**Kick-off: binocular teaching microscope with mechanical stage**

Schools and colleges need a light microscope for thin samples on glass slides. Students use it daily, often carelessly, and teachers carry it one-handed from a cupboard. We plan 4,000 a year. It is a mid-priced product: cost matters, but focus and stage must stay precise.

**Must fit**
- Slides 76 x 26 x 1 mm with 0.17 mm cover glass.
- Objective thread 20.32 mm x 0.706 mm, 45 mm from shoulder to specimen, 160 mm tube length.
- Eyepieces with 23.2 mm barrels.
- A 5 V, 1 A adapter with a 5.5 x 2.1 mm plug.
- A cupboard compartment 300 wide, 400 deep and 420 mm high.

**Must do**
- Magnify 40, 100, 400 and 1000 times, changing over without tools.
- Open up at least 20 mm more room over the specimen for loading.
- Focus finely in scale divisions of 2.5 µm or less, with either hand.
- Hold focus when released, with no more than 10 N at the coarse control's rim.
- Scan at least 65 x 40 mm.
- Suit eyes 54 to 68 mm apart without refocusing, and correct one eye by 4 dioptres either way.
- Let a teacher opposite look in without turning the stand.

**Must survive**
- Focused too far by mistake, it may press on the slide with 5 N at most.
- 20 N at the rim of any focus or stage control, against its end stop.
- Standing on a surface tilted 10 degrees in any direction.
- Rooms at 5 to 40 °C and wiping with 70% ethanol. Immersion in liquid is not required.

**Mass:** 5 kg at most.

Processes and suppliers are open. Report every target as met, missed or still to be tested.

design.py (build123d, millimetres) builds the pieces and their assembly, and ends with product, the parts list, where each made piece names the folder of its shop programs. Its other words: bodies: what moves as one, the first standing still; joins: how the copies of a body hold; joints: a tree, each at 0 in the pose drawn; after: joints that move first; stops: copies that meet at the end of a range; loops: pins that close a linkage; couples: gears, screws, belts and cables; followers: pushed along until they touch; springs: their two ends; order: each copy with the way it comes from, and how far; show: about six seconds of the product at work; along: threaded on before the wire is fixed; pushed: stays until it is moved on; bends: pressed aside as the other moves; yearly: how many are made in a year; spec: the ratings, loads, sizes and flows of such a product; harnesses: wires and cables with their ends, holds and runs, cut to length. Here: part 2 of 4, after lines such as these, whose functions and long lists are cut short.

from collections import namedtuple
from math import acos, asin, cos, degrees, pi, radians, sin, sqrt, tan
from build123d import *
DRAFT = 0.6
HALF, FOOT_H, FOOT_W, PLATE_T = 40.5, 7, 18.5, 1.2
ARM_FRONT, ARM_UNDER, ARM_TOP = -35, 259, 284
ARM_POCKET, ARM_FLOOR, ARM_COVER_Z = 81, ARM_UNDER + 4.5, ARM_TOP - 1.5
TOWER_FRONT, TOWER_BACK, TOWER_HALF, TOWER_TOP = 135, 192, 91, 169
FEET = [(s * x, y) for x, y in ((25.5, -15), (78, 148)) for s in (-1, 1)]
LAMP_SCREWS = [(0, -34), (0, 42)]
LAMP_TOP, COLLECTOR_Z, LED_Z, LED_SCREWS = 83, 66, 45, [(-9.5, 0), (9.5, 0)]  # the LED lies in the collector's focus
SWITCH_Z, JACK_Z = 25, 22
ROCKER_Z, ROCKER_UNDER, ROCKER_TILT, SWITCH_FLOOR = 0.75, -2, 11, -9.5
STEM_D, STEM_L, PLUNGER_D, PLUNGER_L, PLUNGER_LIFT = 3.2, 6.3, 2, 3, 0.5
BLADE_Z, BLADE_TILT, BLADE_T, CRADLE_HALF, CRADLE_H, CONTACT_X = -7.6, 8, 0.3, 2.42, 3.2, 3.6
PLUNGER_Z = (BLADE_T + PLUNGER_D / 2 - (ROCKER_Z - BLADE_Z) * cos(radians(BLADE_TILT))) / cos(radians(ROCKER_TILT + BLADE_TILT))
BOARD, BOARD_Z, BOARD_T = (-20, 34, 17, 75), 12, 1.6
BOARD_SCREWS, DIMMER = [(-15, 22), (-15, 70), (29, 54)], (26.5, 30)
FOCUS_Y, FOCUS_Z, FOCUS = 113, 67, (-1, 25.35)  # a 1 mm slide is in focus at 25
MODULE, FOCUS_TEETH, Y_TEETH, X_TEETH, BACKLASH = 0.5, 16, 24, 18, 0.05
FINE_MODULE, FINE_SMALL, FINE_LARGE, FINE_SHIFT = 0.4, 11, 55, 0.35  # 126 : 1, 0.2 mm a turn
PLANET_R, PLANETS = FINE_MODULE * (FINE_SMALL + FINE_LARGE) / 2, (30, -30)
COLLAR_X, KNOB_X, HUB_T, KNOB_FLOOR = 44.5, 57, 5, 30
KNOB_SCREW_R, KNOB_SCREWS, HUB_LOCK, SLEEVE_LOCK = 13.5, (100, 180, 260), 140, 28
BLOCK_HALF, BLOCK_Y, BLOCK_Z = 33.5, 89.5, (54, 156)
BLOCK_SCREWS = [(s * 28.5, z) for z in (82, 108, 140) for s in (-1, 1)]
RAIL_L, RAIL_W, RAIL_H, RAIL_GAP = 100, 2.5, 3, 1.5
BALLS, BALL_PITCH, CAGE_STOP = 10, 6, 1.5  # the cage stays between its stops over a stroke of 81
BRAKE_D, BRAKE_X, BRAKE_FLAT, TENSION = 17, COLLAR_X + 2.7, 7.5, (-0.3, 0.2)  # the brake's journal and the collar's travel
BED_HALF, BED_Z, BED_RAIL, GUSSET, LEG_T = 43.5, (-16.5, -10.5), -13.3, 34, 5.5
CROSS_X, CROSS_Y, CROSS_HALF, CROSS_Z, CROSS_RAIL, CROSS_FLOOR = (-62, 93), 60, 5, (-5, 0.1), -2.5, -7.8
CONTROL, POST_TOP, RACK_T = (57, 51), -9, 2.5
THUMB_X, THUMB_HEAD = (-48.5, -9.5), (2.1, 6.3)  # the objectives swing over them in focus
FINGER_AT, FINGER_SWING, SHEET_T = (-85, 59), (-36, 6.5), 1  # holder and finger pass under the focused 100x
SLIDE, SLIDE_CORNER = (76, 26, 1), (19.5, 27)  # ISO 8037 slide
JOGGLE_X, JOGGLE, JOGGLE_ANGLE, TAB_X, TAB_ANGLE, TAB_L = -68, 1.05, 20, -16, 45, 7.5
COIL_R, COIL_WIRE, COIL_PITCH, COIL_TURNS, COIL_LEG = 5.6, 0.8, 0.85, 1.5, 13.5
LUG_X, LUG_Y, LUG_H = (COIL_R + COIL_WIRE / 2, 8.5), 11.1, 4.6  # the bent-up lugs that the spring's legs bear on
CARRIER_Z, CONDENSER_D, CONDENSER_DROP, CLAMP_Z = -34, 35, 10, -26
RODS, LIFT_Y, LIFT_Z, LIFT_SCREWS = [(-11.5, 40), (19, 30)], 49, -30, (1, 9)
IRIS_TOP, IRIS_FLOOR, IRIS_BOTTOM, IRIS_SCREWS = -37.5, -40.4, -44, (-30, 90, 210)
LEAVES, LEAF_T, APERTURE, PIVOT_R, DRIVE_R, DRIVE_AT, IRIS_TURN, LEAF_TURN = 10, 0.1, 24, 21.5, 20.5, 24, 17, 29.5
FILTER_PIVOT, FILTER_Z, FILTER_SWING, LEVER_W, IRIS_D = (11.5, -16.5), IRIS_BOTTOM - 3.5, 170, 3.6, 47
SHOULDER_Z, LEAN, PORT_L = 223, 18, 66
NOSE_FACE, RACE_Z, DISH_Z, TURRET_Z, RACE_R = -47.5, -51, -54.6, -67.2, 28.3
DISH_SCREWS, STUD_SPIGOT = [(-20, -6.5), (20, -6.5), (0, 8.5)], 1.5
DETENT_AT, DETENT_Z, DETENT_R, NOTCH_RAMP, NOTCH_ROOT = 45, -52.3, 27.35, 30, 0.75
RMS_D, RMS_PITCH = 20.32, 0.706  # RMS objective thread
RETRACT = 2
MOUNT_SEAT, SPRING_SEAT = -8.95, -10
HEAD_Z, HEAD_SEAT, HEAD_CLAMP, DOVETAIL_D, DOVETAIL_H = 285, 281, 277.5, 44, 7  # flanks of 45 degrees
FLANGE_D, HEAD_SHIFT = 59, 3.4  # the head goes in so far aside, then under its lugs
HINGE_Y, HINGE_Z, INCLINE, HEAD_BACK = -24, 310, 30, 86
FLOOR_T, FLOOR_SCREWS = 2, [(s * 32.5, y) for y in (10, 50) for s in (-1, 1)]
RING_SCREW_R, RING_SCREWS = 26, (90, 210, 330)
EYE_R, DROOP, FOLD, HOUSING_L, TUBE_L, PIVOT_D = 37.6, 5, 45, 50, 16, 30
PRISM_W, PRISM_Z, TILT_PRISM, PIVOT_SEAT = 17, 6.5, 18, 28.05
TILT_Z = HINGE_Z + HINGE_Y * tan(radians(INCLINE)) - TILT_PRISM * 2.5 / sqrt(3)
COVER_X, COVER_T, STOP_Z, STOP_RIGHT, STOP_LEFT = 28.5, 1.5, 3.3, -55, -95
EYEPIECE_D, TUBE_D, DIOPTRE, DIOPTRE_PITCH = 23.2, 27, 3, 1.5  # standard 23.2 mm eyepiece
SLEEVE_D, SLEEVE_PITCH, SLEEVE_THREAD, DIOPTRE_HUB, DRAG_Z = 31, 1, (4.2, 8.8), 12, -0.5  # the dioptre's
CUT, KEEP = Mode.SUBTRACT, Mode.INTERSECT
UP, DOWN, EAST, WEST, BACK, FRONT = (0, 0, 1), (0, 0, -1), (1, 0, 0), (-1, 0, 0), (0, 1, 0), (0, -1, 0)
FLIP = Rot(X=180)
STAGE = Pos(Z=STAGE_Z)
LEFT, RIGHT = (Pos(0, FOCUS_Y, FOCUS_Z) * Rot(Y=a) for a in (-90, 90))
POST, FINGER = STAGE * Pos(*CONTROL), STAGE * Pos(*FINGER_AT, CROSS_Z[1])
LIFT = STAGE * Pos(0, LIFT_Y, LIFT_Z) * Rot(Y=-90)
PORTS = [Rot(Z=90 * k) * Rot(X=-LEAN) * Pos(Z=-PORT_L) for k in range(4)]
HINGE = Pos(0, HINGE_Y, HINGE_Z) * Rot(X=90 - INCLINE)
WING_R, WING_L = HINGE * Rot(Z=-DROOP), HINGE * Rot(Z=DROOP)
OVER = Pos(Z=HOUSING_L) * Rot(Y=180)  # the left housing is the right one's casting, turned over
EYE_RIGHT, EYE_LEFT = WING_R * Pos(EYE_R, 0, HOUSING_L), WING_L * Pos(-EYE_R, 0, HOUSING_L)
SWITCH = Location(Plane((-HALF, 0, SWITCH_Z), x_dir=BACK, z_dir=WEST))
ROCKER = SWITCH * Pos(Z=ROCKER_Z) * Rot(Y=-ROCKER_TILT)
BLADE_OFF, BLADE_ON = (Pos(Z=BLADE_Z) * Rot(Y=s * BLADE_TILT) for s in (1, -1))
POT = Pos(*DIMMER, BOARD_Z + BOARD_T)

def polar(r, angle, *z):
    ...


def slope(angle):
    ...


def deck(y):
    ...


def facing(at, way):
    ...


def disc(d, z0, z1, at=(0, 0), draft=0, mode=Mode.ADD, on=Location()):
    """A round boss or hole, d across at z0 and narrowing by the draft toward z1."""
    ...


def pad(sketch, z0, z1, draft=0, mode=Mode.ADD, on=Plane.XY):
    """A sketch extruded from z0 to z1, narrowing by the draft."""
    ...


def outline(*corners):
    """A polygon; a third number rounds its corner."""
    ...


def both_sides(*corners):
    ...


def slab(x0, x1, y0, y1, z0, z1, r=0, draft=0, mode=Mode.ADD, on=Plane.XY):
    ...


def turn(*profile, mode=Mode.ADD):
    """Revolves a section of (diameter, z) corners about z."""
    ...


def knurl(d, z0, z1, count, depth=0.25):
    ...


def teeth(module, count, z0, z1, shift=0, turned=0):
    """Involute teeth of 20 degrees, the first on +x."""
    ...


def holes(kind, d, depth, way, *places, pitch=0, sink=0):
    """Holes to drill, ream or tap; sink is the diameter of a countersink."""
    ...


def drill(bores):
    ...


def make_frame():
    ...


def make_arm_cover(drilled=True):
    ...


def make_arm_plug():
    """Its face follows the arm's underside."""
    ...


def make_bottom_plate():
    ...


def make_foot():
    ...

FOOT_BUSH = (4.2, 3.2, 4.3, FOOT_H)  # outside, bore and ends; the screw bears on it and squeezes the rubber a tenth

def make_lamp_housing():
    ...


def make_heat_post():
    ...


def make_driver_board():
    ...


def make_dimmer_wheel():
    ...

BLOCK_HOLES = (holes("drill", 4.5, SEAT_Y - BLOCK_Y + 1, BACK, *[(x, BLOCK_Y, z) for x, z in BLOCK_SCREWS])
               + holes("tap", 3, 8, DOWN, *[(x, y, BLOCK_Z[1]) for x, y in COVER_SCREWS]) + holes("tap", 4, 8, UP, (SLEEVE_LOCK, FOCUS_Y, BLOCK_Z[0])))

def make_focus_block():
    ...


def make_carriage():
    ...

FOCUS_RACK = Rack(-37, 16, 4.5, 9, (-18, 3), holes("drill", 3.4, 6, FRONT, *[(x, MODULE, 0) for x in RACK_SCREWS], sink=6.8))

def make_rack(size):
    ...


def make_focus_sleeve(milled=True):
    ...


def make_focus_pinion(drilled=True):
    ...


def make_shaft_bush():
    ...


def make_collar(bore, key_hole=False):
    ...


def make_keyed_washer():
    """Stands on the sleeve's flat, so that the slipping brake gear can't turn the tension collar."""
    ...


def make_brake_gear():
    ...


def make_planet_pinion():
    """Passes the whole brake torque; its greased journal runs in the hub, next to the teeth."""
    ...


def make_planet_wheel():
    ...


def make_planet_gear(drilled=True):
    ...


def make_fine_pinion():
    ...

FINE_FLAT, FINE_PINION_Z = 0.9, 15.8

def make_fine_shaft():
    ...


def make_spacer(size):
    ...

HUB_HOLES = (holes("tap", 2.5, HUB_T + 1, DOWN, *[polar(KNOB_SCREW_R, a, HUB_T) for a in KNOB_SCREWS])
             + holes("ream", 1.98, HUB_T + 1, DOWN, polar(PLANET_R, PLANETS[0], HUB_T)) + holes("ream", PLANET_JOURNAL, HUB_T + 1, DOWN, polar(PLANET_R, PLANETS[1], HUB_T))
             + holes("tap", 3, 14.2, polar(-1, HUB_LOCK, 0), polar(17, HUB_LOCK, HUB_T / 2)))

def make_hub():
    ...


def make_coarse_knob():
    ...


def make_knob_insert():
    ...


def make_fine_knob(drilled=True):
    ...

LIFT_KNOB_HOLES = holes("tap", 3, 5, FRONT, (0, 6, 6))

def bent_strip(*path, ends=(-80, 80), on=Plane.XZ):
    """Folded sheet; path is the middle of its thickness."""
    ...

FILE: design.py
def spring_lug(x, y, z, side):
    bent_strip((y + LUG_Y - 4, z), (y + LUG_Y, z), (y + LUG_Y, z + LUG_H), ends=[x + side * edge for edge in LUG_X], on=Plane.YZ)


FINGER_HOLES = holes("drill", 4, 2, UP, (0, 0, 0), sink=5)


def holder_plan(stretch=0, lug=LUG_Y - 1.6):
    """Stretch is what the joggle takes up of the flat blank, lug where the lug ends. The finger's lug stops on the rear edge and on the ear."""
    (x, y), (px, py) = SLIDE_CORNER, (FINGER_AT[0] - stretch, FINGER_AT[1])
    front, rear, (inner, outer) = y - SLIDE[1] - 3, 9, LUG_X
    ear = [(-inner / cos(radians(FINGER_SWING[0])) - v * slope(FINGER_SWING[0]), v) for v in (13, rear)]
    edge = [(outer, rear), (outer, lug), (inner, lug), (inner, rear), (inner - 1.2, rear), (inner - 1.2, 13), *ear]
    with BuildSketch() as plan:
        add(outline((px - 12, py - 15, 6), (JOGGLE_X + 4, py - 15, 4), (x - SLIDE[0] - 2, y, 2), (x, y), (x, front, 2), (x + 10.5, front, 3),
                    (x + 10.5, py + rear, 4), *[(px + u, py + v) for u, v in edge], (px - 12, py + rear, 1.5)))
        with Locations((x, y), *[(t, CROSS_Y) for t in THUMB_X]):
            Circle(1.6, mode=CUT)
        with Locations((px, py)):
            Circle(3.1, mode=CUT)
    return plan.sketch


def make_slide_holder():
    low, high = SHEET_T / 2, SHEET_T / 2 + JOGGLE
    with BuildPart() as holder:
        bent_strip((40, low), (JOGGLE_X, low), (JOGGLE_X - JOGGLE / slope(JOGGLE_ANGLE), high), (-110, high))
        pad(holder_plan(), -1, 5, mode=KEEP)
        spring_lug(*FINGER_AT, high, 1)
    return holder.part


def finger_plan(tail, lug=LUG_Y - 1.6):
    (x, y), (inner, outer) = (SLIDE_CORNER[0] - SLIDE[0] - FINGER_AT[0], SLIDE_CORNER[1] - SLIDE[1] - FINGER_AT[1]), LUG_X
    with BuildSketch() as plan:
        with BuildLine():
            Polyline((7, -6), (7, 5), (4, 8), (-inner, 8), (-inner, lug), (-outer, lug), (-outer, 8), (-12, 4), (tail, 4), (tail, -4), (-8, -4))
            ThreePointArc((-8, -4), (x - 5, y - 6), (63, y - 9.3))
            ThreePointArc((63, y - 9.3), (64.3, y - 7.5), (63, y - 5.7))
            ThreePointArc((63, y - 5.7), (x, y), (7, -6))
        make_face()
    return plan.sketch


def make_finger():
    out, rise = polar(TAB_L, TAB_ANGLE)
    with BuildPart() as finger:
        bent_strip((70, SHEET_T / 2), (TAB_X, SHEET_T / 2), (TAB_X - out, SHEET_T / 2 + rise))
        pad(finger_plan(-30), -1, 9, mode=KEEP)
        spring_lug(0, 0, SHEET_T / 2, -1)
        drill(FINGER_HOLES)
    return finger.part


def make_finger_pivot(riveted=True):
    foot = [(0, 0), (2.5, 0), (2, 0.5)] if riveted else [(0, -0.14), (2, -0.14)]
    with BuildPart() as pivot:
        with BuildSketch(Plane.XZ):
            with BuildLine():
                Polyline((0, 6.1), *foot, (2, SHEET_T), (3, SHEET_T), (3, 2.1), (4.6, 2.1), (4.6, 4.6), (9.5, 4.6), (9.5, 5.1))
                TangentArc((0, 6.1), (9.5, 5.1), tangent=(1, 0))
            make_face()
        revolve()
    return pivot.part


def make_finger_spring():
    with BuildPart() as spring:
        with BuildLine() as wire:
            coil = Helix(COIL_PITCH, COIL_PITCH * COIL_TURNS, COIL_R)
            leg = Line(coil @ 0 - (coil % 0) * COIL_LEG, coil @ 0)
            Line(coil @ 1, coil @ 1 + (coil % 1) * COIL_LEG)
        with BuildSketch(Plane(leg @ 0, z_dir=leg % 0)):
            Circle(COIL_WIRE / 2)
        sweep(path=wire.wire())
    return spring.part


def make_thumbscrew():
    neck, top = THUMB_HEAD
    with BuildPart() as screw:
        turn((0, -6), (3, -6), (3, -1), (2.3, -1), (2.3, 0), (5.5, 0), (5.5, neck), (7.5, neck), (7.5, top - 0.5), (6.5, top), (0, top))
        knurl(7.5, neck, top, 20)
    return screw.part


# ---------------------------------------------------------------- condenser
def carrier_casting():
    with BuildPart() as carrier:
        with BuildSketch(mode=Mode.PRIVATE) as plan:
            Circle(21)
            with Locations(RODS):
                Circle(5)
            (gx, gy), (x, y) = RODS
            add(outline((-5.8, 15), (-0.7, 15), (-0.7, y - 2), (x, y - 2), (x, y + 2), (-0.7, y + 2), (-0.7, gy + 3), (gx, gy + 3), (gx, gy - 4.5), (-5.8, gy - 4.5)))
            fillet(plan.vertices().filter_by(lambda v: abs(v.X) < 18), 1)
        pad(plan.sketch, BED_Z[0], CARRIER_Z, DRAFT)
        disc(46, BED_Z[0], BED_Z[0] - 4.5, draft=2)  # flange
        disc(CONDENSER_D - 0.4, CARRIER_Z, BED_Z[0], draft=0.8, mode=CUT)
    return carrier.part


LIFT_RACK_Y = LIFT_Y - MODULE * X_TEETH / 2
CARRIER_HOLES = holes("tap", 3, 5, WEST, (21, 0, CLAMP_Z)) + holes("tap", 2, 5.5, WEST, *[(-RACK_T / 2, LIFT_RACK_Y - 5, LIFT_Z + z) for z in LIFT_SCREWS])
ROD_HOLES = holes("ream", 5, 18, UP, (*RODS[0], CARRIER_Z)) + holes("drill", 5.2, 18, UP, (*RODS[1], CARRIER_Z))  # the greased rod beside the rack guides, the other stops it turning


def make_condenser_carrier():
    with BuildPart() as carrier:
        add(carrier_casting())
        disc(CONDENSER_D, CARRIER_Z, 0, mode=CUT)
        slab(-RACK_T / 2, 10, 35.5, 55, CARRIER_Z, 0, mode=CUT)  # the rack's seat
        drill(CARRIER_HOLES + ROD_HOLES)
    return carrier.part


def make_guide_rod():
    end = CARRIER_Z - CONDENSER_DROP - BED_Z[0]
    with BuildPart() as rod:
        turn((0, 5.5), (4, 5.5), (4, 1.2), (3, 1.2), (3, 0), (4.95, 0), (4.95, end), (7.5, end), (7.5, end - 3), (0, end - 3))
        knurl(7.5, end - 3, end, 20)
    return rod.part


LIFT_SHAFT, CLIP_GROOVE = (4, -GUSSET - 2.5, GUSSET + 11), (3.2, -GUSSET - 0.65, 0.2 - GUSSET)  # diameter and ends
LIFT_FLAT, LIFT_PINION_HOLES = (1.7, -7, -2.6), holes("tap", 3, 8.8, FRONT, (0, 3.8, -4.8))


def make_lift_pinion():
    with BuildPart() as pinion:
        teeth(MODULE, X_TEETH, -1.9, 1.9)
        disc(7.6, -7.6, -1.9)
        disc(4.03, -8, 2, mode=CUT)
        drill(LIFT_PINION_HOLES)
    return pinion.part


def make_lift_shaft():
    with BuildPart() as shaft:
        disc(*LIFT_SHAFT)
        disc(5, *CLIP_GROOVE[1:], mode=CUT)
        disc(*CLIP_GROOVE)
        slab(-2, 2, LIFT_FLAT[0], 3, *LIFT_FLAT[1:], mode=CUT)
    return shaft.part


def make_lift_knob():
    with BuildPart() as knob:
        turn((4.05, 0), (9, 0), (12, 1.5), (12, 18), (11, 18.5), (0, 18.5), (0, 12), (4.05, 12))
        knurl(12, 0.5, 18.5, 28)
        drill(LIFT_KNOB_HOLES)
    return knob.part


def make_clamp_screw():
    with BuildPart() as screw:
        turn((0, 0), (3, 0), (3, 18.5), (5.5, 18.5), (5.5, 27.7), (4.9, 28), (0, 28))
        knurl(5.5, 18.5, 28, 16)
    return screw.part


IRIS_SCREW_Z = (IRIS_FLOOR + IRIS_BOTTOM) / 2
CONDENSER_HOLES = [b for a in IRIS_SCREWS for b in holes("tap", 2, 2.5, polar(-1, a, 0), polar(25, a, IRIS_SCREW_Z))]
IRIS_BASE_HOLES = ([b for a in IRIS_SCREWS for b in holes("drill", 2.1, 1.25, polar(-1, a, 0), polar(23.4, a, IRIS_SCREW_Z))]
                   + holes("tap", 2.5, 8.1, UP, (*FILTER_PIVOT, FILTER_Z)))
LEVER_NOTCH = 25 * sin(radians(IRIS_TURN / 2) + asin(LEVER_W / 50)) + 0.05


def make_condenser_body():
    with BuildPart() as body:
        turn((13.3, -0.25), (16, -0.25), (18.5, -1.5), (18.5, -4.5), (CONDENSER_D - 0.05, -14), (CONDENSER_D - 0.05, CARRIER_Z), (44, CARRIER_Z), (44, -35.5), (50, -35.5),
             (50, IRIS_BOTTOM), (IRIS_D, IRIS_BOTTOM), (IRIS_D, IRIS_TOP), (30.05, IRIS_TOP), (30.05, -13.67), (28.4, -13.67), (28.4, -13),
             (14.05, -3.6), (14.05, -0.87), (13.3, -0.5))
        slab(-LEVER_NOTCH, LEVER_NOTCH, -30, -20, IRIS_BOTTOM, IRIS_TOP, mode=CUT, on=Plane(Rot(Z=-IRIS_TURN / 2)))
        drill(CONDENSER_HOLES)
    return body.part


LEAF_PIVOT = Vector(PIVOT_R, 0)
LEAF_SLOT = Vector(polar(DRIVE_R, DRIVE_AT)), LEAF_PIVOT + (Vector(polar(DRIVE_R, DRIVE_AT - IRIS_TURN)) - LEAF_PIVOT).rotate(Axis.Z, -LEAF_TURN)


def make_iris_leaf():
    inner, (opened, shut) = APERTURE / 2, LEAF_SLOT
    with BuildPart() as leaf:
        with BuildSketch():
            with BuildLine():
                CenterArc((0, 0), inner, 20, 95)
                Line(polar(inner, 115), polar(19.3, 105))
                CenterArc((0, 0), 19.3, 31, 74)
                Line(polar(19.3, 31), polar(23.2, 28))
                CenterArc((0, 0), 23.2, -1, 29)
                Polyline(polar(23.2, -1), polar(22, -4.5), polar(20, -4.5), polar(inner, 20))
            make_face()
            with Locations(LEAF_PIVOT):
                Circle(0.8, mode=CUT)
            SlotCenterPoint((opened + shut) / 2, shut + (shut - opened) * 0.02, 1.3, mode=CUT)
        extrude(amount=LEAF_T)
    return leaf.part


def pin_tracks(r, start, width, z0, z1):
    """Pockets for the ends of the facing pins, so that no leaf slips off."""
    track = SlotArc(CenterArc((0, 0), r, start, IRIS_TURN), width)
    return [Pos(Z=z0) * Rot(Z=360 * k / LEAVES) * Solid.extrude(track.face(), (0, 0, z1 - z0)) for k in range(LEAVES)]


def make_iris_base(drilled=True):
    tracks = pin_tracks(DRIVE_R, DRIVE_AT - IRIS_TURN, 1.6, IRIS_FLOOR, IRIS_FLOOR - 0.6)
    with BuildPart() as base:
        turn((APERTURE + 1, IRIS_FLOOR), (46.85, IRIS_FLOOR), (46.75, IRIS_BOTTOM), (APERTURE + 1.4, IRIS_BOTTOM))
        add(tracks, mode=CUT)
        for k in range(LEAVES):
            disc(1.5, IRIS_FLOOR, IRIS_FLOOR + 1.75, polar(PIVOT_R, 360 * k / LEAVES))
        disc(5, IRIS_BOTTOM, FILTER_Z, FILTER_PIVOT, DRAFT)
        disc(2, IRIS_BOTTOM, IRIS_BOTTOM - 3, polar(22.05, -75))  # the filter ring's stop
        drill(IRIS_BASE_HOLES if drilled else [])
    return base.part


RING_Z, RING_PADS = (IRIS_TOP - 0.1, IRIS_FLOOR + 1.35), IRIS_D - 0.05  # four milled pads centre the ring


def make_iris_ring(stock=0):
    top, under = RING_Z
    tracks = pin_tracks(PIVOT_R, 0, 1.9, under, under + 0.6)
    with BuildPart() as ring:
        with BuildSketch(Plane.XY.offset(under)):
            for angle in (-45, 45):
                Rectangle(60, 8, rotation=angle)
            Circle(RING_PADS / 2 + stock, mode=KEEP)
            Circle(23.35)
            Circle((APERTURE + 1) / 2, mode=CUT)
        extrude(amount=top - under)
        slab(-LEVER_W / 2, LEVER_W / 2, -26.5, -22, under, top)
        slab(-LEVER_W / 2, LEVER_W / 2, -26.5, -23.6, top, IRIS_BOTTOM + 0.4, 0, DRAFT)
        slab(-LEVER_W / 2, LEVER_W / 2, -27.4, -25.6, top, -51, 0, DRAFT)
        fillet(ring.edges().group_by(Axis.Z)[0].filter_by(Axis.Y), 1.4)
        add(tracks, mode=CUT)
        for k in range(LEAVES):
            disc(1.2, under, IRIS_FLOOR - 0.4, polar(DRIVE_R, DRIVE_AT + 360 * k / LEAVES))
    return ring.part


def make_filter_ring():
    with BuildPart() as ring:
        disc(42, 0, -3, draft=1)
        disc(8.4, 0, -3, FILTER_PIVOT, 1)
        disc(7, 0, -3, polar(21, 205), 1)  # finger tab and its peg
        disc(2.4, -3, -6, polar(21, 205), 2)
        turn((0, 0), (32.4, 0), (32.3, -2), (29, -2), (29, -3), (0, -3), mode=CUT)  # seat for a 32 mm filter
        disc(5.2, 0, -3, FILTER_PIVOT, mode=CUT)
    return ring.part


# ---------------------------------------------------------------- nosepiece and objectives
DISH_HOLES = (holes("tap", 3, 8.5, DOWN, *[(x, y, NOSE_FACE) for x, y in DISH_SCREWS])
              + holes("drill", 14, 14, -Plane(PORTS[0]).z_dir, (PORTS[0] * Pos(Z=19)).position)
              + holes("ream", 2.52, 11.7, polar(-1, DETENT_AT, 0), polar(RACE_R - 0.5, DETENT_AT, DETENT_Z)))


def make_fixed_dish():
    with BuildPart() as dish:
        turn((5, NOSE_FACE), (61, NOSE_FACE), (61, RACE_Z + 2), (2 * RACE_R - 1, RACE_Z + 2), (2 * RACE_R - 1, DISH_Z),
             (8, DISH_Z), (8, DISH_Z + STUD_SPIGOT), (5, DISH_Z + STUD_SPIGOT))
        drill(DISH_HOLES)
    return dish.part


def notch(inset=0):
    """A greased V on +x whose flanks carry the detent ball, drawn in by inset."""
    apex = DETENT_R + (1.25 - inset) / cos(radians(NOTCH_RAMP))
    return [(apex - abs(y) * slope(NOTCH_RAMP), y) for y in (-1.5, 0, 1.5)]


def turret_blank():
    cone = lambda d, along: (d, d / 2 * slope(LEAN) - along / cos(radians(LEAN)))
    with BuildPart() as turret:
        turn((8, TURRET_Z), (16, TURRET_Z), cone(63.6, PORT_L + 0.4), (63.6, -57.6), (64.6, -57.1), (64.6, -52.1), (63.6, -51.6), (63.6, RACE_Z + 1.8),
             (61.8, RACE_Z + 1.8), (61.8, RACE_Z), (2 * RACE_R, RACE_Z), cone(2 * RACE_R, PORT_L - 5), cone(8, PORT_L - 5))
    return turret.part


def make_turret():
    with BuildPart() as turret:
        add(turret_blank())
        knurl(64.6, -57.6, -51.6, 160, 0.35)
        for port in PORTS:  # RMS nosepiece
            disc(23.4, 0, -3, mode=CUT, on=port)
            disc(RMS_D, -1, 7, mode=CUT, on=port)
        start, apex, end = notch()
        for k in range(len(PORTS)):
            pad(Rot(Z=DETENT_AT + 90 * k) * outline(start, (*apex, NOTCH_ROOT), end), RACE_Z, RACE_Z - 3, mode=CUT)
    return turret.part


STUD_HEAD = (TURRET_Z - DISH_Z - 3.1, TURRET_Z - DISH_Z - 0.6)
STUD_HOLES = holes("drill", 2, 1.4, UP, *[(0, y, STUD_HEAD[0]) for y in (-4.5, 4.5)])  # for a pin spanner


def make_turret_stud():
    (face, head), relief = STUD_HEAD, STUD_SPIGOT + 1.4
    with BuildPart() as stud:
        turn((0, 7), (5, 7), (5, relief), (3.9, relief), (3.9, STUD_SPIGOT), (7.97, STUD_SPIGOT), (7.97, head), (14.5, head), (14.5, face), (0, face))
        knurl(14.5, face, head, 36)
        drill(STUD_HOLES)
    return stud.part


def make_objective_mount():
    with BuildPart() as mount:  # RMS objective
        turn((10.05, 4.5), (RMS_D, 4.5), (RMS_D, 1.2), (19.2, 1.2), (19.2, 0), (23, 0), (23, -1.5), (18.2, -1.5), (18.2, -2.7), (19, -2.7), (19, -6.5),
             (17, -6.5), (17, -20), (13, -20), (13, SPRING_SEAT), (8.5, SPRING_SEAT), (8.5, MOUNT_SEAT), (10.05, MOUNT_SEAT))
    return mount.part


def make_long_sleeve():
    with BuildPart() as sleeve:
        turn((19, -1.5), (23, -1.5), (23, -37.5), (18, -41), (13.2, -41), (13.2, -38), (15, -38), (15, -21), (18.4, -21), (18.4, -7.5), (19, -7.5))
    return sleeve.part


def make_short_sleeve():
    with BuildPart() as sleeve:
        turn((19, -1.5), (23, -1.5), (23, -19), (17.5, -22.5), (6.5, -22.5), (6.5, -20.5), (18.4, -20.5), (18.4, -7.5), (19, -7.5))
    return sleeve.part


def make_lens_cell(seats, play=RETRACT):
    top, floors = -20 - play, [z for d, z in seats]
    bore, (d, tip) = [corner for (d, z), above in zip(seats, [top] + floors) for corner in ((d, above), (d, z))], seats[-1]
    with BuildPart() as cell:
        turn(*bore, (d + 1.2, tip), (10, tip + 1), (10, tip + 1.4), (12.2, tip + 1.4), (13, tip + 1.8), (13, -38), (14.96, -38), (14.96, top))
    return cell.part


Spring = namedtuple("Spring", "wire outer coils free fitted")
CELL_SPRING, DETENT_SPRING = Spring(0.6, 12.4, 4, 22, SPRING_SEAT + 20 + RETRACT), Spring(0.35, 2.4, 14, 13, 10)
SWITCH_SPRING = Spring(0.3, 1.9, 8, 5.8, -PLUNGER_Z - PLUNGER_L)


def make_spring(size):
    with BuildPart() as spring:
        disc(size.outer, 0, size.fitted)
        disc(size.outer - 2 * size.wire, 0, size.fitted, mode=CUT)
    return spring.part


# ---------------------------------------------------------------- head
HEAD_FACE = Pos(Z=-HEAD_Z) * HINGE * Pos(Z=-1)


def head_casting():
    with BuildPart() as core:
        slab(-37.5, 37.5, ARM_FRONT + 2.5, HEAD_BACK - 2.5, 0, 45.5, 5.5, 1.5)
        split(bisect_by=Plane(HEAD_FACE).offset(-6), keep=Keep.BOTTOM)
        split(bisect_by=Plane((0, HEAD_BACK, 12), z_dir=(0, 1, 1.3)).offset(-2.5), keep=Keep.BOTTOM)
        for x, y in FLOOR_SCREWS:
            slab(x * 0.88, x * 1.3, y - 3.8, y + 3.8, 46, FLOOR_T, 3, DRAFT, CUT)
    with BuildPart() as body:
        slab(-40, 40, ARM_FRONT, HEAD_BACK, 0, 48, 8, 1.5)
        split(bisect_by=Plane(HEAD_FACE), keep=Keep.BOTTOM)
        split(bisect_by=Plane((0, HEAD_BACK, 12), z_dir=(0, 1, 1.3)), keep=Keep.BOTTOM)
        fillet(body.faces().sort_by(Axis.Z)[-1].edges(), 2)
        add(core.part, mode=CUT)
    return body.part


HEAD_HOLES = holes("tap", 3, 5.5, UP, *[(x, y, FLOOR_T) for x, y in FLOOR_SCREWS])


def make_head_body():
    with BuildPart() as body:
        add(head_casting())
        disc(PIVOT_SEAT, 1, -7, mode=CUT, on=HEAD_FACE)
        drill(HEAD_HOLES)
    return body.part


FLOOR_HOLES = holes("drill", 3.4, 3, UP, *[(x, y, 0) for x, y in FLOOR_SCREWS], sink=6.7)


def make_head_floor(drilled=True):
    with BuildPart() as floor:
        slab(-37, 37, -28.6, HEAD_BACK - 3, 0, FLOOR_T, 5.5)
        disc(32.2, 0, FLOOR_T, mode=CUT)
        for a in RING_SCREWS:
            disc(3.4, 0, FLOOR_T, polar(RING_SCREW_R, a), mode=CUT)
        drill(FLOOR_HOLES if drilled else [])
    return floor.part


DOVETAIL_HOLES = holes("tap", 3, 5, DOWN, *[polar(RING_SCREW_R, a, HEAD_Z - HEAD_SEAT) for a in RING_SCREWS])
PRISM_LEDGE, PRISM_POCKET, POCKET_RELIEF = TILT_Z - HEAD_SEAT, TILT_PRISM / 2 + 0.05, (5, 7.4)  # reliefs: diameter and place


def make_dovetail(milled=True):
    """The prism stands on the floor of a pocket, and a collar below it guards the entry lens."""
    flange, guard, neck = HEAD_Z - HEAD_SEAT, -14.5, DOVETAIL_D - 2 * (DOVETAIL_H - 1.5)
    with BuildPart() as ring:
        turn((TILT_PRISM + 0.05, guard), (30, guard), (30, -DOVETAIL_H - 1), (DOVETAIL_D, -DOVETAIL_H - 1), (DOVETAIL_D, -DOVETAIL_H), (neck, -1.5), (neck, 0),
             (FLANGE_D, 0), (FLANGE_D, flange), (32, flange), (32, flange + 4), (TILT_PRISM + 0.05, flange + 4))
        if milled:
            slab(-PRISM_POCKET, PRISM_POCKET, -PRISM_POCKET, PRISM_POCKET, PRISM_LEDGE, flange + 4, mode=CUT)
            for angle in range(45, 360, 90):
                disc(POCKET_RELIEF[0], PRISM_LEDGE, flange + 4, polar(POCKET_RELIEF[1] * sqrt(2), angle), mode=CUT)
            drill(DOVETAIL_HOLES)
    return ring.part


PIVOT_WINDOWS = [(-DROOP - FOLD / 2, PRISM_Z + PRISM_W / 2), (180 + DROOP + FOLD / 2, HOUSING_L - PRISM_Z - PRISM_W / 2)]
PIVOT_SLOTS = [(STOP_RIGHT - DROOP - FOLD / 2, STOP_Z), (STOP_LEFT + DROOP + FOLD / 2 + 180, HOUSING_L - STOP_Z)]
WINDOW_FLOOR, SLOT_FLOOR, SLOT_W = 4.4, 9, 3.4
SLOT_L = PIVOT_D * sin(radians(FOLD / 2) + asin(3 / PIVOT_D)) + 0.1


def pivot_blank():
    with BuildPart() as pivot:
        turn((19, -11.5), (28, -11.5), (28, -6.6), (26.6, -6.6), (26.6, -5), (28, -5), (28, -1), (36, -1), (36, 0), (PIVOT_D - 0.05, 0),
             (PIVOT_D - 0.05, HOUSING_L - 0.2), (28, HOUSING_L - 0.2), (28, HOUSING_L + 8), (24.5, HOUSING_L + 8), (24.5, 2), (20.05, 2), (20.05, -2), (19, -2))
    return pivot.part


def make_hinge_pivot():
    with BuildPart() as pivot:
        add(pivot_blank())
        for angle, z in PIVOT_WINDOWS:
            slab(WINDOW_FLOOR, 20, -20, 20, z - PRISM_W / 2 - 0.5, z + PRISM_W / 2 + 0.5, mode=CUT, on=Plane(Rot(Z=angle)))
        for angle, z in PIVOT_SLOTS:
            with BuildSketch(Plane(polar(SLOT_FLOOR, angle, z), x_dir=polar(1, angle + 90, 0), z_dir=polar(1, angle, 0))):
                SlotOverall(SLOT_L, SLOT_W)
            extrude(amount=8, mode=CUT)
    return pivot.part


NUT_HOLES = holes("drill", 2, 5, UP, (0, -16.25, -11), (0, 16.25, -11))  # for a pin spanner


def make_pivot_nut():
    """Locks the pivot once its windows are turned level."""
    with BuildPart() as nut:
        turn((28, -11), (37, -11), (37, -7), (28, -7))
        drill(NUT_HOLES)
    return nut.part


HOUSING_SIDES = [((24, -18.5), (50, -18)), ((50, 21.5), (11.5, 27))]


def housing_plan(inset=0):
    (a, b), (c, d) = HOUSING_SIDES
    with BuildSketch() as plan:
        with BuildLine():
            Polyline(c, d, (d[0], -11.5), a, b)
            ThreePointArc(b, (60.5, 2), c)
        make_face()
        fillet(plan.vertices().group_by(Axis.X)[-1], 5)
        if inset:
            offset(amount=-inset)
    return plan.sketch


def cover_screws(under=0):
    """Place and inward way of a cover's four screws, so far under its face."""
    for a, b in ((Vector(a), Vector(b)) for a, b in HOUSING_SIDES):
        way = (b - a).normalized().rotate(Axis.Z, 90)
        for z in (8, HOUSING_L - 8):
            yield a + (b - a) * ((COVER_X + 4.5 - a.X) / (b.X - a.X)) + way * under + Vector(0, 0, z), way

def housing_core():
    """The slide that forms the cover's seat and the prism's room."""
    with BuildPart() as core:
        slab(COVER_X, 90, -40, 40, 1.5, HOUSING_L - 1.5)
        pad(housing_plan(COVER_T), 0, HOUSING_L, mode=CUT)
        slab(-14, 18.5, 4.4, HOUSING_L - 4.4, 62, 25, 2, 1, on=Plane.YZ)
        slab(-30, 30, 4.4, HOUSING_L - 4.4, 62, 38, 0, 1, on=Plane.YZ)
        slab(11.5, 17.6, 5.2, HOUSING_L - 5.2, 26, 17.5, 1.5, 2, on=Plane.YZ)
        wide, middle = PRISM_W / 2 + 0.3, PRISM_Z + PRISM_W / 2  # unpainted; leaves a bed of cement 0.15 thick at the throat
        slab(-wide, wide, middle - wide, middle + wide, 26, 11, 0, DRAFT, on=Plane.YZ)
        for inner, outer in ((-11, -15), (11, 19.5)):  # ribs for the collimating screws
            slab(inner, outer, middle - 3.2, middle + 3.2, 17, 38, 0, 1, CUT, Plane.YZ)
    return core.part


def housing_casting():
    middle = HOUSING_L / 2
    with BuildPart() as housing:
        for end in (0, HOUSING_L):
            pad(housing_plan(), middle, end, DRAFT)
        disc(37.4, HOUSING_L, middle, draft=DRAFT, mode=CUT)  # room for the other knuckle
        slab(0, 22.3, -30, 0, HOUSING_L, middle, 2, DRAFT, CUT)
        disc(36.2, middle, 0, draft=DRAFT)
        disc(PIVOT_D - 0.5, 0, middle, draft=0.55, mode=CUT)
        add(housing_core(), mode=CUT)
    return housing.part


# Two opposed screws under the cover swing the prism until both images coincide; then it is bonded
PRISM_HOLES = [b for s in (-1, 1) for b in holes("tap", 3, 6.8, (0, -s, 0), (33.5, s * 17, PRISM_Z + PRISM_W / 2))]
PRISM_KEYWAY = holes("drill", 3.2, 5.5, FRONT, (33.5, 23, PRISM_Z + PRISM_W / 2))


def housing_holes(stop):
    return (holes("tap", 3, 4.2, polar(-1, stop, 0), polar(18, stop, STOP_Z)) + [b for at, way in cover_screws(COVER_T) for b in holes("tap", 2, 5.5, way, at)]
            + PRISM_KEYWAY + PRISM_HOLES)


def index_dot(eye_end):
    return holes("drill", 1.5, 0.2, DOWN if eye_end else UP, (16.5, 23, eye_end))


def make_prism_housing(stop, eye_end, port):
    with BuildPart() as housing:
        add(housing_casting())
        disc(PIVOT_D, 0, HOUSING_L, mode=CUT)
        disc(port, eye_end - 6, eye_end + 6, (EYE_R, 0), mode=CUT)
        drill(housing_holes(stop) + index_dot(eye_end))
    return housing.part


def make_right_housing():
    return make_prism_housing(STOP_RIGHT, HOUSING_L, TUBE_D)


def make_left_housing():
    return make_prism_housing(-STOP_LEFT, 0, SLEEVE_D)


PRISM_COVER_HOLES = [b for at, way in cover_screws() for b in holes("drill", 2.4, 2.5, way, at, sink=4.5)]


def make_prism_cover(drilled=True):
    with BuildPart() as cover:
        pad(housing_plan(), 0, HOUSING_L)
        pad(housing_plan(COVER_T), 0, HOUSING_L, mode=CUT)
        slab(-40, 40, 1.6, HOUSING_L - 1.6, COVER_X + 0.2, 65, 0, 0.5, KEEP, Plane.YZ)
        drill(PRISM_COVER_HOLES if drilled else [])
    return cover.part


CAP_HOLES = holes("tap", 3, 5.8, FRONT, (0, 18.3, 5.5))  # locks the friction setting


def make_hinge_cap():
    with BuildPart() as cap:
        turn((35, 0.3), (36.6, 0.3), (36.6, 9), (39, 9), (39, 15, 0.8), (0, 15), (0, 11.5), (26.9, 11.5), (26.9, 9), (28, 9), (28, 1.7), (35, 1.7))
        drill(CAP_HOLES)
    return cap.part


EYE_BORE = EYEPIECE_D + 0.05


def make_eyepiece_tube():
    with BuildPart() as tube:
        turn((EYE_BORE, -4.4), (TUBE_D, -4.4), (TUBE_D, -1.3), (TUBE_D - 1.4, -1.3), (TUBE_D - 1.4, 0), (30, 0), (30, TUBE_L - 0.4), (29.2, TUBE_L), (EYE_BORE, TUBE_L))
    return tube.part


def make_dioptre_sleeve():
    (stop, top), relief = SLEEVE_THREAD, SLEEVE_D - 1.4
    with BuildPart() as sleeve:
        turn((28, -4.4), (SLEEVE_D, -4.4), (SLEEVE_D, -1.3), (relief, -1.3), (relief, 0), (33, 0), (33, 0.8), (30, 0.8), (30, top), (TUBE_D, top), (TUBE_D, stop), (28, stop))
    return sleeve.part


def make_dioptre_tube():
    """Screwed into the sleeve from below: its collar is the outer stop and carries the O-ring that gives the drag."""
    stop, low, high = SLEEVE_THREAD[0] - DIOPTRE, DRAG_Z - 1, DRAG_Z + 1
    with BuildPart() as tube:
        turn((EYE_BORE, -2.2), (27.94, -2.2), (27.94, low), (25.4, low), (25.4, high), (27.94, high), (27.94, stop), (25, stop), (25, 3.5), (TUBE_D, 3.5),
             (TUBE_D, DIOPTRE_HUB), (24.95, DIOPTRE_HUB), (24.95, TUBE_L - 0.1), (EYE_BORE, TUBE_L - 0.1))
        drill(DIOPTRE_TUBE_HOLES)
    return tube.part


DIOPTRE_HOLES = holes("tap", 2, 5.6, BACK, (0, -17.2, TUBE_L - 2.3))  # its screw keys ring and tube, and bears in the eyepiece's groove
DIOPTRE_TUBE_HOLES = holes("drill", 2.1, 1.5, BACK, (0, -12.5, TUBE_L - 2.3))


def make_dioptre_ring():
    low = 0.8 + DIOPTRE
    with BuildPart() as ring:
        turn((30.3, low), (33, low), (33, 8), (34.4, 8.7), (34.4, TUBE_L - 0.7), (33, TUBE_L), (25, TUBE_L), (25, DIOPTRE_HUB), (30.3, DIOPTRE_HUB))
        knurl(34.4, 8, TUBE_L, 72, 0.35)
        drill(DIOPTRE_HOLES)
    return ring.part


def make_eyepiece_barrel():
    with BuildPart() as barrel:  # 18 mm field stop, 10 below the shoulder
        turn((21, -17), (EYEPIECE_D - 0.8, -17), (EYEPIECE_D, -16.3), (EYEPIECE_D, -3.5), (22.2, -3.5), (22.2, -1.1), (EYEPIECE_D, -1.1), (EYEPIECE_D, 0),
             (29.2, 0), (30, 0.4), (30, 19.6), (25.2, 19.6), (25.2, 20.6), (26, 20.6), (26, 23.4),
             (20.05, 23.4), (20.05, -2), (18.8, -2), (18.8, -9.6), (18, -10), (18, -10.8), (21, -10.8))
    return barrel.part


LENS_SPACER = (20, 18.4, 0.25, 18.9)  # outside, bore and ends


def make_eye_ring():
    with BuildPart() as ring:
        turn((26, 20), (30.6, 20), (30.6, 23), (30, 23), (30, 23.8), (30.6, 23.8), (30.6, 28, 0.8), (21.5, 28), (18.4, 25.4), (18.4, 24.86), (25.4, 24.86), (25.4, 23.8), (26, 23.8))
    return ring.part


# ---------------------------------------------------------------- bought parts
def make_screw(code):
    """A standard screw by its name; the origin is under the head, or on the top of a countersunk or set screw."""
    kind, size = code.split()
    d, length = map(float, size.lstrip("M").split("x"))
    shank = {"ISO4027": [(0, -length), (0.25 * d, -length), (d, 0.375 * d - length)],
             "ISO4028": [(0, -length), (0.625 * d, -length), (0.625 * d, 0.3 * d - length), (d, 0.3 * d - length)]
             }.get(kind, [(0, -length), (0.78 * d, -length), (d, 0.12 * d - length)])
    head = {"ISO4762": [(d, 0), (1.5 * d + (1 if d > 2.5 else 0.8), 0), (1.5 * d + (1 if d > 2.5 else 0.8), d, 0.1 * d), (0, d)],
            "ISO10642": [(d, -0.62 * d), (2.24 * d, 0), (0, 0)],
            **dict.fromkeys(("ISO4026", "ISO4027", "ISO4028"), [(d, 0), (0, 0)])}.get(kind, [(d, 0), (1.88 * d, 0), (1.88 * d, 0.8 * d, 0.4 * d), (0, 0.8 * d)])
    with BuildPart() as screw:
        turn(*shank, *head)
        with BuildSketch(Plane.XY.offset(head[-1][1])):
            RegularPolygon(d * (0.45 if kind == "ISO4762" else 0.3), 6)
        extrude(amount=-0.45 * d, mode=CUT)
    return screw.part


def make_dowel(d, length):
    with BuildPart() as dowel:
        disc(d, 0, length)
    return dowel.part


def make_washer(bore, outside, thick=0.5):
    with BuildPart() as washer:
        turn((bore, 0), (outside, 0), (outside, thick), (bore, thick))
    return washer.part


def make_wave_washer(bore, outside, thick, high):
    wave = lambda d: Edge.make_spline([polar(d / 2, a, (high - thick) / 2 * (1 + cos(radians(3 * a)))) for a in range(0, 360, 10)], periodic=True)
    with BuildPart() as washer:
        extrude(Face.make_surface_from_curves(wave(bore), wave(outside)), thick, dir=UP)
    return washer.part


def make_o_ring():
    with BuildPart() as ring:
        Torus(13.35, 0.75)
    return ring.part


def make_e_clip():
    with BuildPart() as clip:
        add(make_washer(3.2, 7.3, 0.6))
        slab(0, 5, -1.35, 1.35, 0, 1, mode=CUT)
    return clip.part


def make_lens(d, edge, top=0, under=0):
    """The rim stands on z = 0; top and under are the bulges of the faces."""
    with BuildPart() as lens:
        with BuildSketch(Plane.XZ):
            with BuildLine():
                Line((0, -under), (0, edge + top))
                Line((d / 2, 0), (d / 2, edge))
                for z, bulge in ((0, -under), (edge, top)):
                    TangentArc((0, z + bulge), (d / 2, z), tangent=(1, 0)) if bulge else Line((0, z), (d / 2, z))
            make_face()
        revolve()
    return lens.part


def make_oil_lens():
    """A hemisphere on a plane glass flange."""
    with BuildPart() as lens:
        add(make_lens(2.4, 0.15, 1.1))
        disc(3.4, 0, 0.4)
    return lens.part


def make_top_lens():
    """More than a hemisphere, with the specimen at its aplanatic point."""
    with BuildPart() as lens:
        add(make_lens(14, 3.5, 7))
        chamfer(lens.faces().sort_by(Axis.Z)[0].edges(), 0.7)
    return lens.part


def make_prism(width, *corners):
    with BuildPart() as prism:
        pad(outline(*corners), -width / 2, width / 2, on=Plane.XZ)
    return prism.part


def make_rail(balls):
    """One V rail of a ball guideway, on the +x side of the balls' line, which runs along z."""
    with BuildPart() as rail:
        face, back = RAIL_GAP / 2, RAIL_GAP / 2 + RAIL_W
        pad(outline((face, -RAIL_H / 2), (back, -RAIL_H / 2), (back, RAIL_H / 2), (face, RAIL_H / 2), (face, 1.02), (face + 1.02, 0), (face, -1.02)), -RAIL_L / 2, RAIL_L / 2)
        if balls:
            with Locations([(0.03, 0, BALL_PITCH * (k - (BALLS - 1) / 2)) for k in range(BALLS)]):
                Sphere(1.25)
            for s in (-1, 1):
                slab(0, back, -RAIL_H / 2, RAIL_H / 2, s * RAIL_L / 2, s * (RAIL_L / 2 - CAGE_STOP))
    return rail.part


def make_ball_ring():
    with BuildPart() as ring:
        turn((56.4, 0.75), (61.5, 0.75), (61.5, 1.25), (56.4, 1.25))
        with Locations((0, 0, 1)), PolarLocations(29.5, 18):
            Sphere(1)
    return ring.part


def make_ball():
    with BuildPart() as ball:
        Sphere(1.25)
    return ball.part


def make_slide():
    with BuildPart() as slide:
        slab(-SLIDE[0], 0, -SLIDE[1], 0, 0, SLIDE[2])
    return slide.part


def make_led():
    with BuildPart() as led:
        turn((0, 0), (20, 0), (20, 1.6), (8, 1.6), (8, 4), (5.6, 4), (5.6, 7, 2.7), (0, 7))
        for at in LED_SCREWS:
            disc(3.2, 0, 2, at, mode=CUT)
    return led.part


def make_jack():
    with BuildPart() as jack:
        turn((0, -13), (6.5, -13), (6.5, -8), (8, -8), (8, 0), (10, 0), (10, 2), (5.7, 2), (5.7, -7.5), (2, -7.5), (2, 1), (0, 1))
    return jack.part


def make_switch_housing():  # one piece with its two moulded-in brass terminals
    with BuildPart() as housing:
        slab(-7.5, 7.5, -5.25, 5.25, 0, 1.5, 1)
        slab(-6.6, 6.6, -4.1, 4.1, -10.5, 0)
        pad(outline(*both_sides((6.55, -6.8), (7.3, -2.4), (6.55, -0.8))), -1.9, 1.9, on=Plane.XZ)  # snap wedges
        ledge, hook = ROCKER_Z + ROCKER_UNDER / cos(radians(ROCKER_TILT)), BLADE_Z + CRADLE_H + 0.8
        pad(outline((0, ledge), *both_sides((5.6, ledge - 5.6 * slope(ROCKER_TILT)), (5.6, 2))), -3.4, 3.4, mode=CUT, on=Plane.XZ)  # its ledges stop the rocker
        slab(-5.6, 5.6, -2.3, 2.3, SWITCH_FLOOR, 0, mode=CUT)
        disc(1.3, -3.85, 3.85, (0, ROCKER_Z), mode=CUT, on=Rot(X=90))
        for x in (0, 5):
            slab(x - 0.4, x + 0.4, -1.4, 1.4, -16.5, -10.5)
        # The middle terminal ends in the blade's knife edge between two prongs; the other hooks over the blade with the fixed contact
        slab(-0.4, 0.4, -2, 2, SWITCH_FLOOR, BLADE_Z + 0.8)
        pad(outline((0, BLADE_Z), *both_sides((1, BLADE_Z - 0.5), (1, BLADE_Z + 1))), -1.4, 1.4, mode=CUT, on=Plane.XZ)
        slab(5.2, 6, -1.4, 1.4, SWITCH_FLOOR, hook)
        slab(CONTACT_X - 0.9, 6, -1.4, 1.4, hook, hook + 0.8)
        disc(0.8, CRADLE_H, CRADLE_H + 0.5, (CONTACT_X, 0), on=BLADE_ON)
        disc(1, 0, -2, (CRADLE_HALF - 0.3, 0), -10, on=BLADE_OFF)  # the open blade's rest
    return housing.part


def make_switch_rocker():
    with BuildPart() as rocker:
        disc(10.9, -3.25, 3.25, on=Rot(X=90))
        pad(outline((0, 1.05), (-5.5, 2.1), (-5.5, ROCKER_UNDER), (5.5, ROCKER_UNDER), (5.5, 2.1)), -4, 4, mode=KEEP, on=Plane.XZ)
        disc(1.2, -3.8, 3.8, on=Rot(X=90))
        disc(STEM_D, 0, -STEM_L)  # the stem holds spring and plunger
        disc(PLUNGER_D + 0.1, 0, -STEM_L, mode=CUT)
    return rocker.part


def make_switch_plunger():
    with BuildPart() as plunger:
        Sphere(PLUNGER_D / 2)
        disc(PLUNGER_D, 0, PLUNGER_L)
    return plunger.part


def make_switch_blade():
    """A cradle that tips as the plunger passes its knife edge; if it sticks, the stem pushes it over by its sides."""
    side, tip = CRADLE_HALF + BLADE_T, CONTACT_X + 0.4
    with BuildPart() as blade:
        slab(-side, side, -2, 2, 0, CRADLE_H)
        slab(side, tip, -2, 2, CRADLE_H - BLADE_T, CRADLE_H)
        slab(-CRADLE_HALF, CRADLE_HALF, -2, 2, BLADE_T, CRADLE_H, mode=CUT)
        for s in (-1, 1):
            slab(-0.5, 0.5, s * 1.3, s * 2, 0, BLADE_T, mode=CUT)
    return blade.part


def make_pot_body():
    with BuildPart() as body:
        slab(-4.75, 4.75, -5.6, 5, 0, 10, 0.8)
        disc(7, 10, 15)
        disc(6.12, 8, 15, mode=CUT)
    return body.part


def make_pot_shaft():
    with BuildPart() as shaft:
        disc(6, 8.2, 25)
        slab(-4, 4, 1.5, 4, 18, 25, mode=CUT)
    return shaft.part


SCREWS = {"Foot screw": "ISO7045 M3x10", "Post screw": "ISO7045 M3x8", "Board screw": "ISO7045 M3x6", "Lamp screw": "TAPPING 2.9x13",
          "Block screw": "ISO4762 M4x40", "Sleeve screw": "ISO4028 M4x6", "Countersunk screw": "ISO10642 M3x10", "Floor screw": "ISO10642 M3x6",
          "Stop screw": "ISO4026 M4x12", "Long set screw": "ISO4026 M3x10", "Set screw": "ISO4026 M3x4", "Knob screw": "ISO4762 M2.5x30",
          "Stage screw": "ISO4762 M3x10", "Y stop screw": "ISO4762 M3x5", "Rack screw": "ISO4762 M2x6", "Small set screw": "ISO4026 M2x3",
          "Head clamp screw": "ISO4027 M4x20", "Cover screw": "ISO10642 M2x5", "Filter screw": "ISO7045 M2.5x6", "Lock screw": "ISO4026 M2x5",
          "Ring screw": "ISO7045 M3x5", "Preload screw": "ISO4026 M2.5x3", "Prism screw": "ISO4026 M3x8"}


def guideways(centre, across, half, along, outward):
    """Places of a pair of rails, whose balls run half a rail gap beyond half to each side of centre. A slide's channel holds the fixed rails, its tongue the moving ones."""
    return [Location(Plane(Vector(centre) + Vector(across) * s * (half + RAIL_GAP / 2), x_dir=Vector(across) * s * outward, z_dir=along)) for s in (-1, 1)]


def seated(bores, proud=0):
    """Places of the screws for these holes."""
    return [facing(b.at, -Vector(b.way)) * Pos(Z=proud) for b in bores]


def leaf_place(k):
    return STAGE * Pos(Z=IRIS_FLOOR + 0.04 + 1.25 * LEAF_T * k) * Rot(Z=360 * k / LEAVES)


CLAMP_TIP = DOVETAIL_D / 2 - (HEAD_CLAMP - HEAD_SEAT + DOVETAIL_H) + 0.5  # its cone lies on the dovetail's flank, 3 inside the lip
EYE_LOCK = EYE_LEFT * seated(DIOPTRE_HOLES, -1.1)[0]

if __name__ == "__main__":
    screw = {name: make_screw(code) for name, code in SCREWS.items()}
    foot, hub, coarse_knob, fine_knob, bush = make_foot(), make_hub(), make_coarse_knob(), make_fine_knob(), make_shaft_bush()
    fixed_rail, moving_rail, thumbscrew = make_rail(True), make_rail(False), make_thumbscrew()
    rod, leaf, mount, sleeve, cover = make_guide_rod(), make_iris_leaf(), make_objective_mount(), make_long_sleeve(), make_prism_cover()
    wave_3, wave_4, wave_8 = make_wave_washer(3.1, 6.5, 0.08, 0.5), make_wave_washer(4.2, 8, 0.15, 0.5), make_wave_washer(8.2, 14, 0.15, 0.6)
    knobs, wings = [end * Pos(Z=KNOB_X) for end in (LEFT, RIGHT)], (WING_R, WING_L * OVER)
    planets = [knobs[0] * Pos(polar(PLANET_R, a, 0)) for a in PLANETS]
    eyes = [eye * Pos(Z=TUBE_L) for eye in (EYE_RIGHT, EYE_LEFT)]
    focus_rack = Pos(0, FOCUS_Y - MODULE * FOCUS_TEETH / 2, FOCUS_Z) * Rot(Y=-90)
    x_rack = POST * Pos(0, MODULE * X_TEETH / 2, CROSS_Z[0] - RACK_T / 2) * Rot(Z=180)
    y_rack = POST * Pos(-MODULE * Y_TEETH / 2, 0, BED_Z[0] - RACK_T / 2) * Rot(Z=-90)
    lift_rack = LIFT * Pos(Y=-MODULE * X_TEETH / 2)
    assembly = Compound(children=[
        Location() * make_frame(),  # Frame-1
        Location() * make_arm_plug(),  # Arm plug-1
        Pos(Z=ARM_COVER_Z) * make_arm_cover(),  # Arm cover-1
        Pos(Z=FOOT_H) * make_bottom_plate(),  # Bottom plate-1
        *[Pos(*at) * foot for at in FEET],  # Foot
        *[Pos(*at) * make_spacer(FOOT_BUSH) for at in FEET],  # Foot bush
        *[Pos(*at, FOOT_BUSH[2]) * FLIP * screw["Foot screw"] for at in FEET],  # Foot screw
        Location() * make_lamp_housing(),  # Lamp housing-1
        *[Pos(x, y, deck(y) - 4) * FLIP * screw["Lamp screw"] for x, y in LAMP_SCREWS],  # Lamp screw
        Pos(Z=LAMP_TOP - 4.3) * Pos(Z=1.7) * FLIP * make_lens(32, 1.7),  # Diffuser-1
        Pos(Z=COLLECTOR_Z) * make_lens(32, 1.5, 10.5),  # Collector lens-1
        Pos(Z=FOOT_H + PLATE_T) * make_heat_post(),  # Heat post-1
        Pos(Z=FOOT_H) * FLIP * screw["Post screw"],  # Post screw-1
        Pos(Z=LED_Z) * make_led(),  # LED-1
        *[Pos(*at, LED_Z + 1.6) * screw["Board screw"] for at in LED_SCREWS],  # Board screw
        *[Pos(*at, FOOT_H) * make_washer(3, 4.2, BOARD_Z - FOOT_H) for at in BOARD_SCREWS],  # Standoff
        Pos(Z=BOARD_Z) * make_driver_board(),  # Driver board-1
        *[Pos(*at, BOARD_Z + BOARD_T) * screw["Board screw"] for at in BOARD_SCREWS],  # Board screw
        POT * make_pot_body(),  # Potentiometer body-1
        POT * make_pot_shaft(),  # Potentiometer shaft-1
        POT * make_dimmer_wheel(),  # Dimmer wheel-1
        SWITCH * make_switch_housing(),  # Switch housing-1
        ROCKER * make_switch_rocker(),  # Switch rocker-1
        ROCKER * FLIP * make_spring(SWITCH_SPRING),  # Switch spring-1
        ROCKER * Pos(Z=PLUNGER_Z) * make_switch_plunger(),  # Switch plunger-1
        SWITCH * BLADE_OFF * make_switch_blade(),  # Switch blade-1
        facing((0, TOWER_BACK, JACK_Z), BACK) * make_jack(),  # Power socket-1

        Location() * make_focus_block(),  # Focus block-1
        *[facing((x, BLOCK_Y + 4.2, z), FRONT) * screw["Block screw"] for x, z in BLOCK_SCREWS],  # Block screw
        LEFT * make_focus_sleeve(),  # Focus sleeve-1
        seated(BLOCK_HOLES, -1.2)[-1] * screw["Sleeve screw"],  # Sleeve screw-1
        LEFT * make_focus_pinion(),  # Focus pinion-1
        LEFT * Pos(Z=COLLAR_X) * make_collar(16),  # Tension collar-1
        RIGHT * Pos(Z=COLLAR_X) * make_collar(14.1, True),  # Fixed collar-1
        LEFT * Pos(Z=COLLAR_X + 2) * make_wave_washer(20.3, 28, 0.4, 0.9),  # Tension washer-1
        LEFT * Pos(Z=BRAKE_X + 0.2) * make_keyed_washer(),  # Keyed washer-1
        LEFT * Pos(Z=BRAKE_X + 1.2) * Rot(Z=PLANETS[1] + 180 / FINE_LARGE) * make_brake_gear(),  # Brake gear-1
        *[knob * hub for knob in knobs],  # Hub
        *[knob * seated(HUB_HOLES, -3)[-1] * screw["Long set screw"] for knob in knobs],  # Long set screw
        *[knob * coarse_knob for knob in knobs],  # Coarse knob
        *[knob * Pos(polar(KNOB_SCREW_R, a, KNOB_FLOOR)) * screw["Knob screw"] for knob in knobs for a in KNOB_SCREWS],  # Knob screw
        *[knob * Pos(Z=z) * bush for z in (HUB_T, KNOB_FLOOR) for knob in knobs],  # Shaft bush
        planets[0] * make_dowel(2, 24),  # Gear pin-1
        planets[0] * Pos(Z=16) * Rot(Z=270) * make_planet_gear(),  # Planet gear-1
        planets[1] * Rot(Z=150) * make_planet_pinion(),  # Planet pinion-1
        planets[1] * Pos(Z=HUB_T + 0.1) * Rot(Z=90 + 180 / FINE_LARGE) * make_planet_wheel(),  # Planet wheel-1
        knobs[0] * Pos(Z=FINE_PINION_Z) * Rot(Z=PLANETS[0]) * make_fine_pinion(),  # Fine pinion-1
        LEFT * make_fine_shaft(),  # Fine shaft-1
        *[knob * Pos(Z=KNOB_FLOOR) * wave_3 for knob in knobs],  # Wave washer 3
        *[knob * Pos(Z=KNOB_FLOOR + 0.5) * fine_knob for knob in knobs],  # Fine knob
        *[knob * Pos(Z=KNOB_FLOOR + 0.5) * make_knob_insert() for knob in knobs],  # Knob insert
        *[knob * facing((0, FINE_FLAT + 5, KNOB_FLOOR + 8.5), BACK) * screw["Lock screw"] for knob in knobs],  # Lock screw
        Location() * make_carriage(),  # Carriage-1
        focus_rack * make_rack(FOCUS_RACK),  # Focus rack-1
        *[focus_rack * place * screw["Countersunk screw"] for place in seated(FOCUS_RACK.holes)],  # Countersunk screw
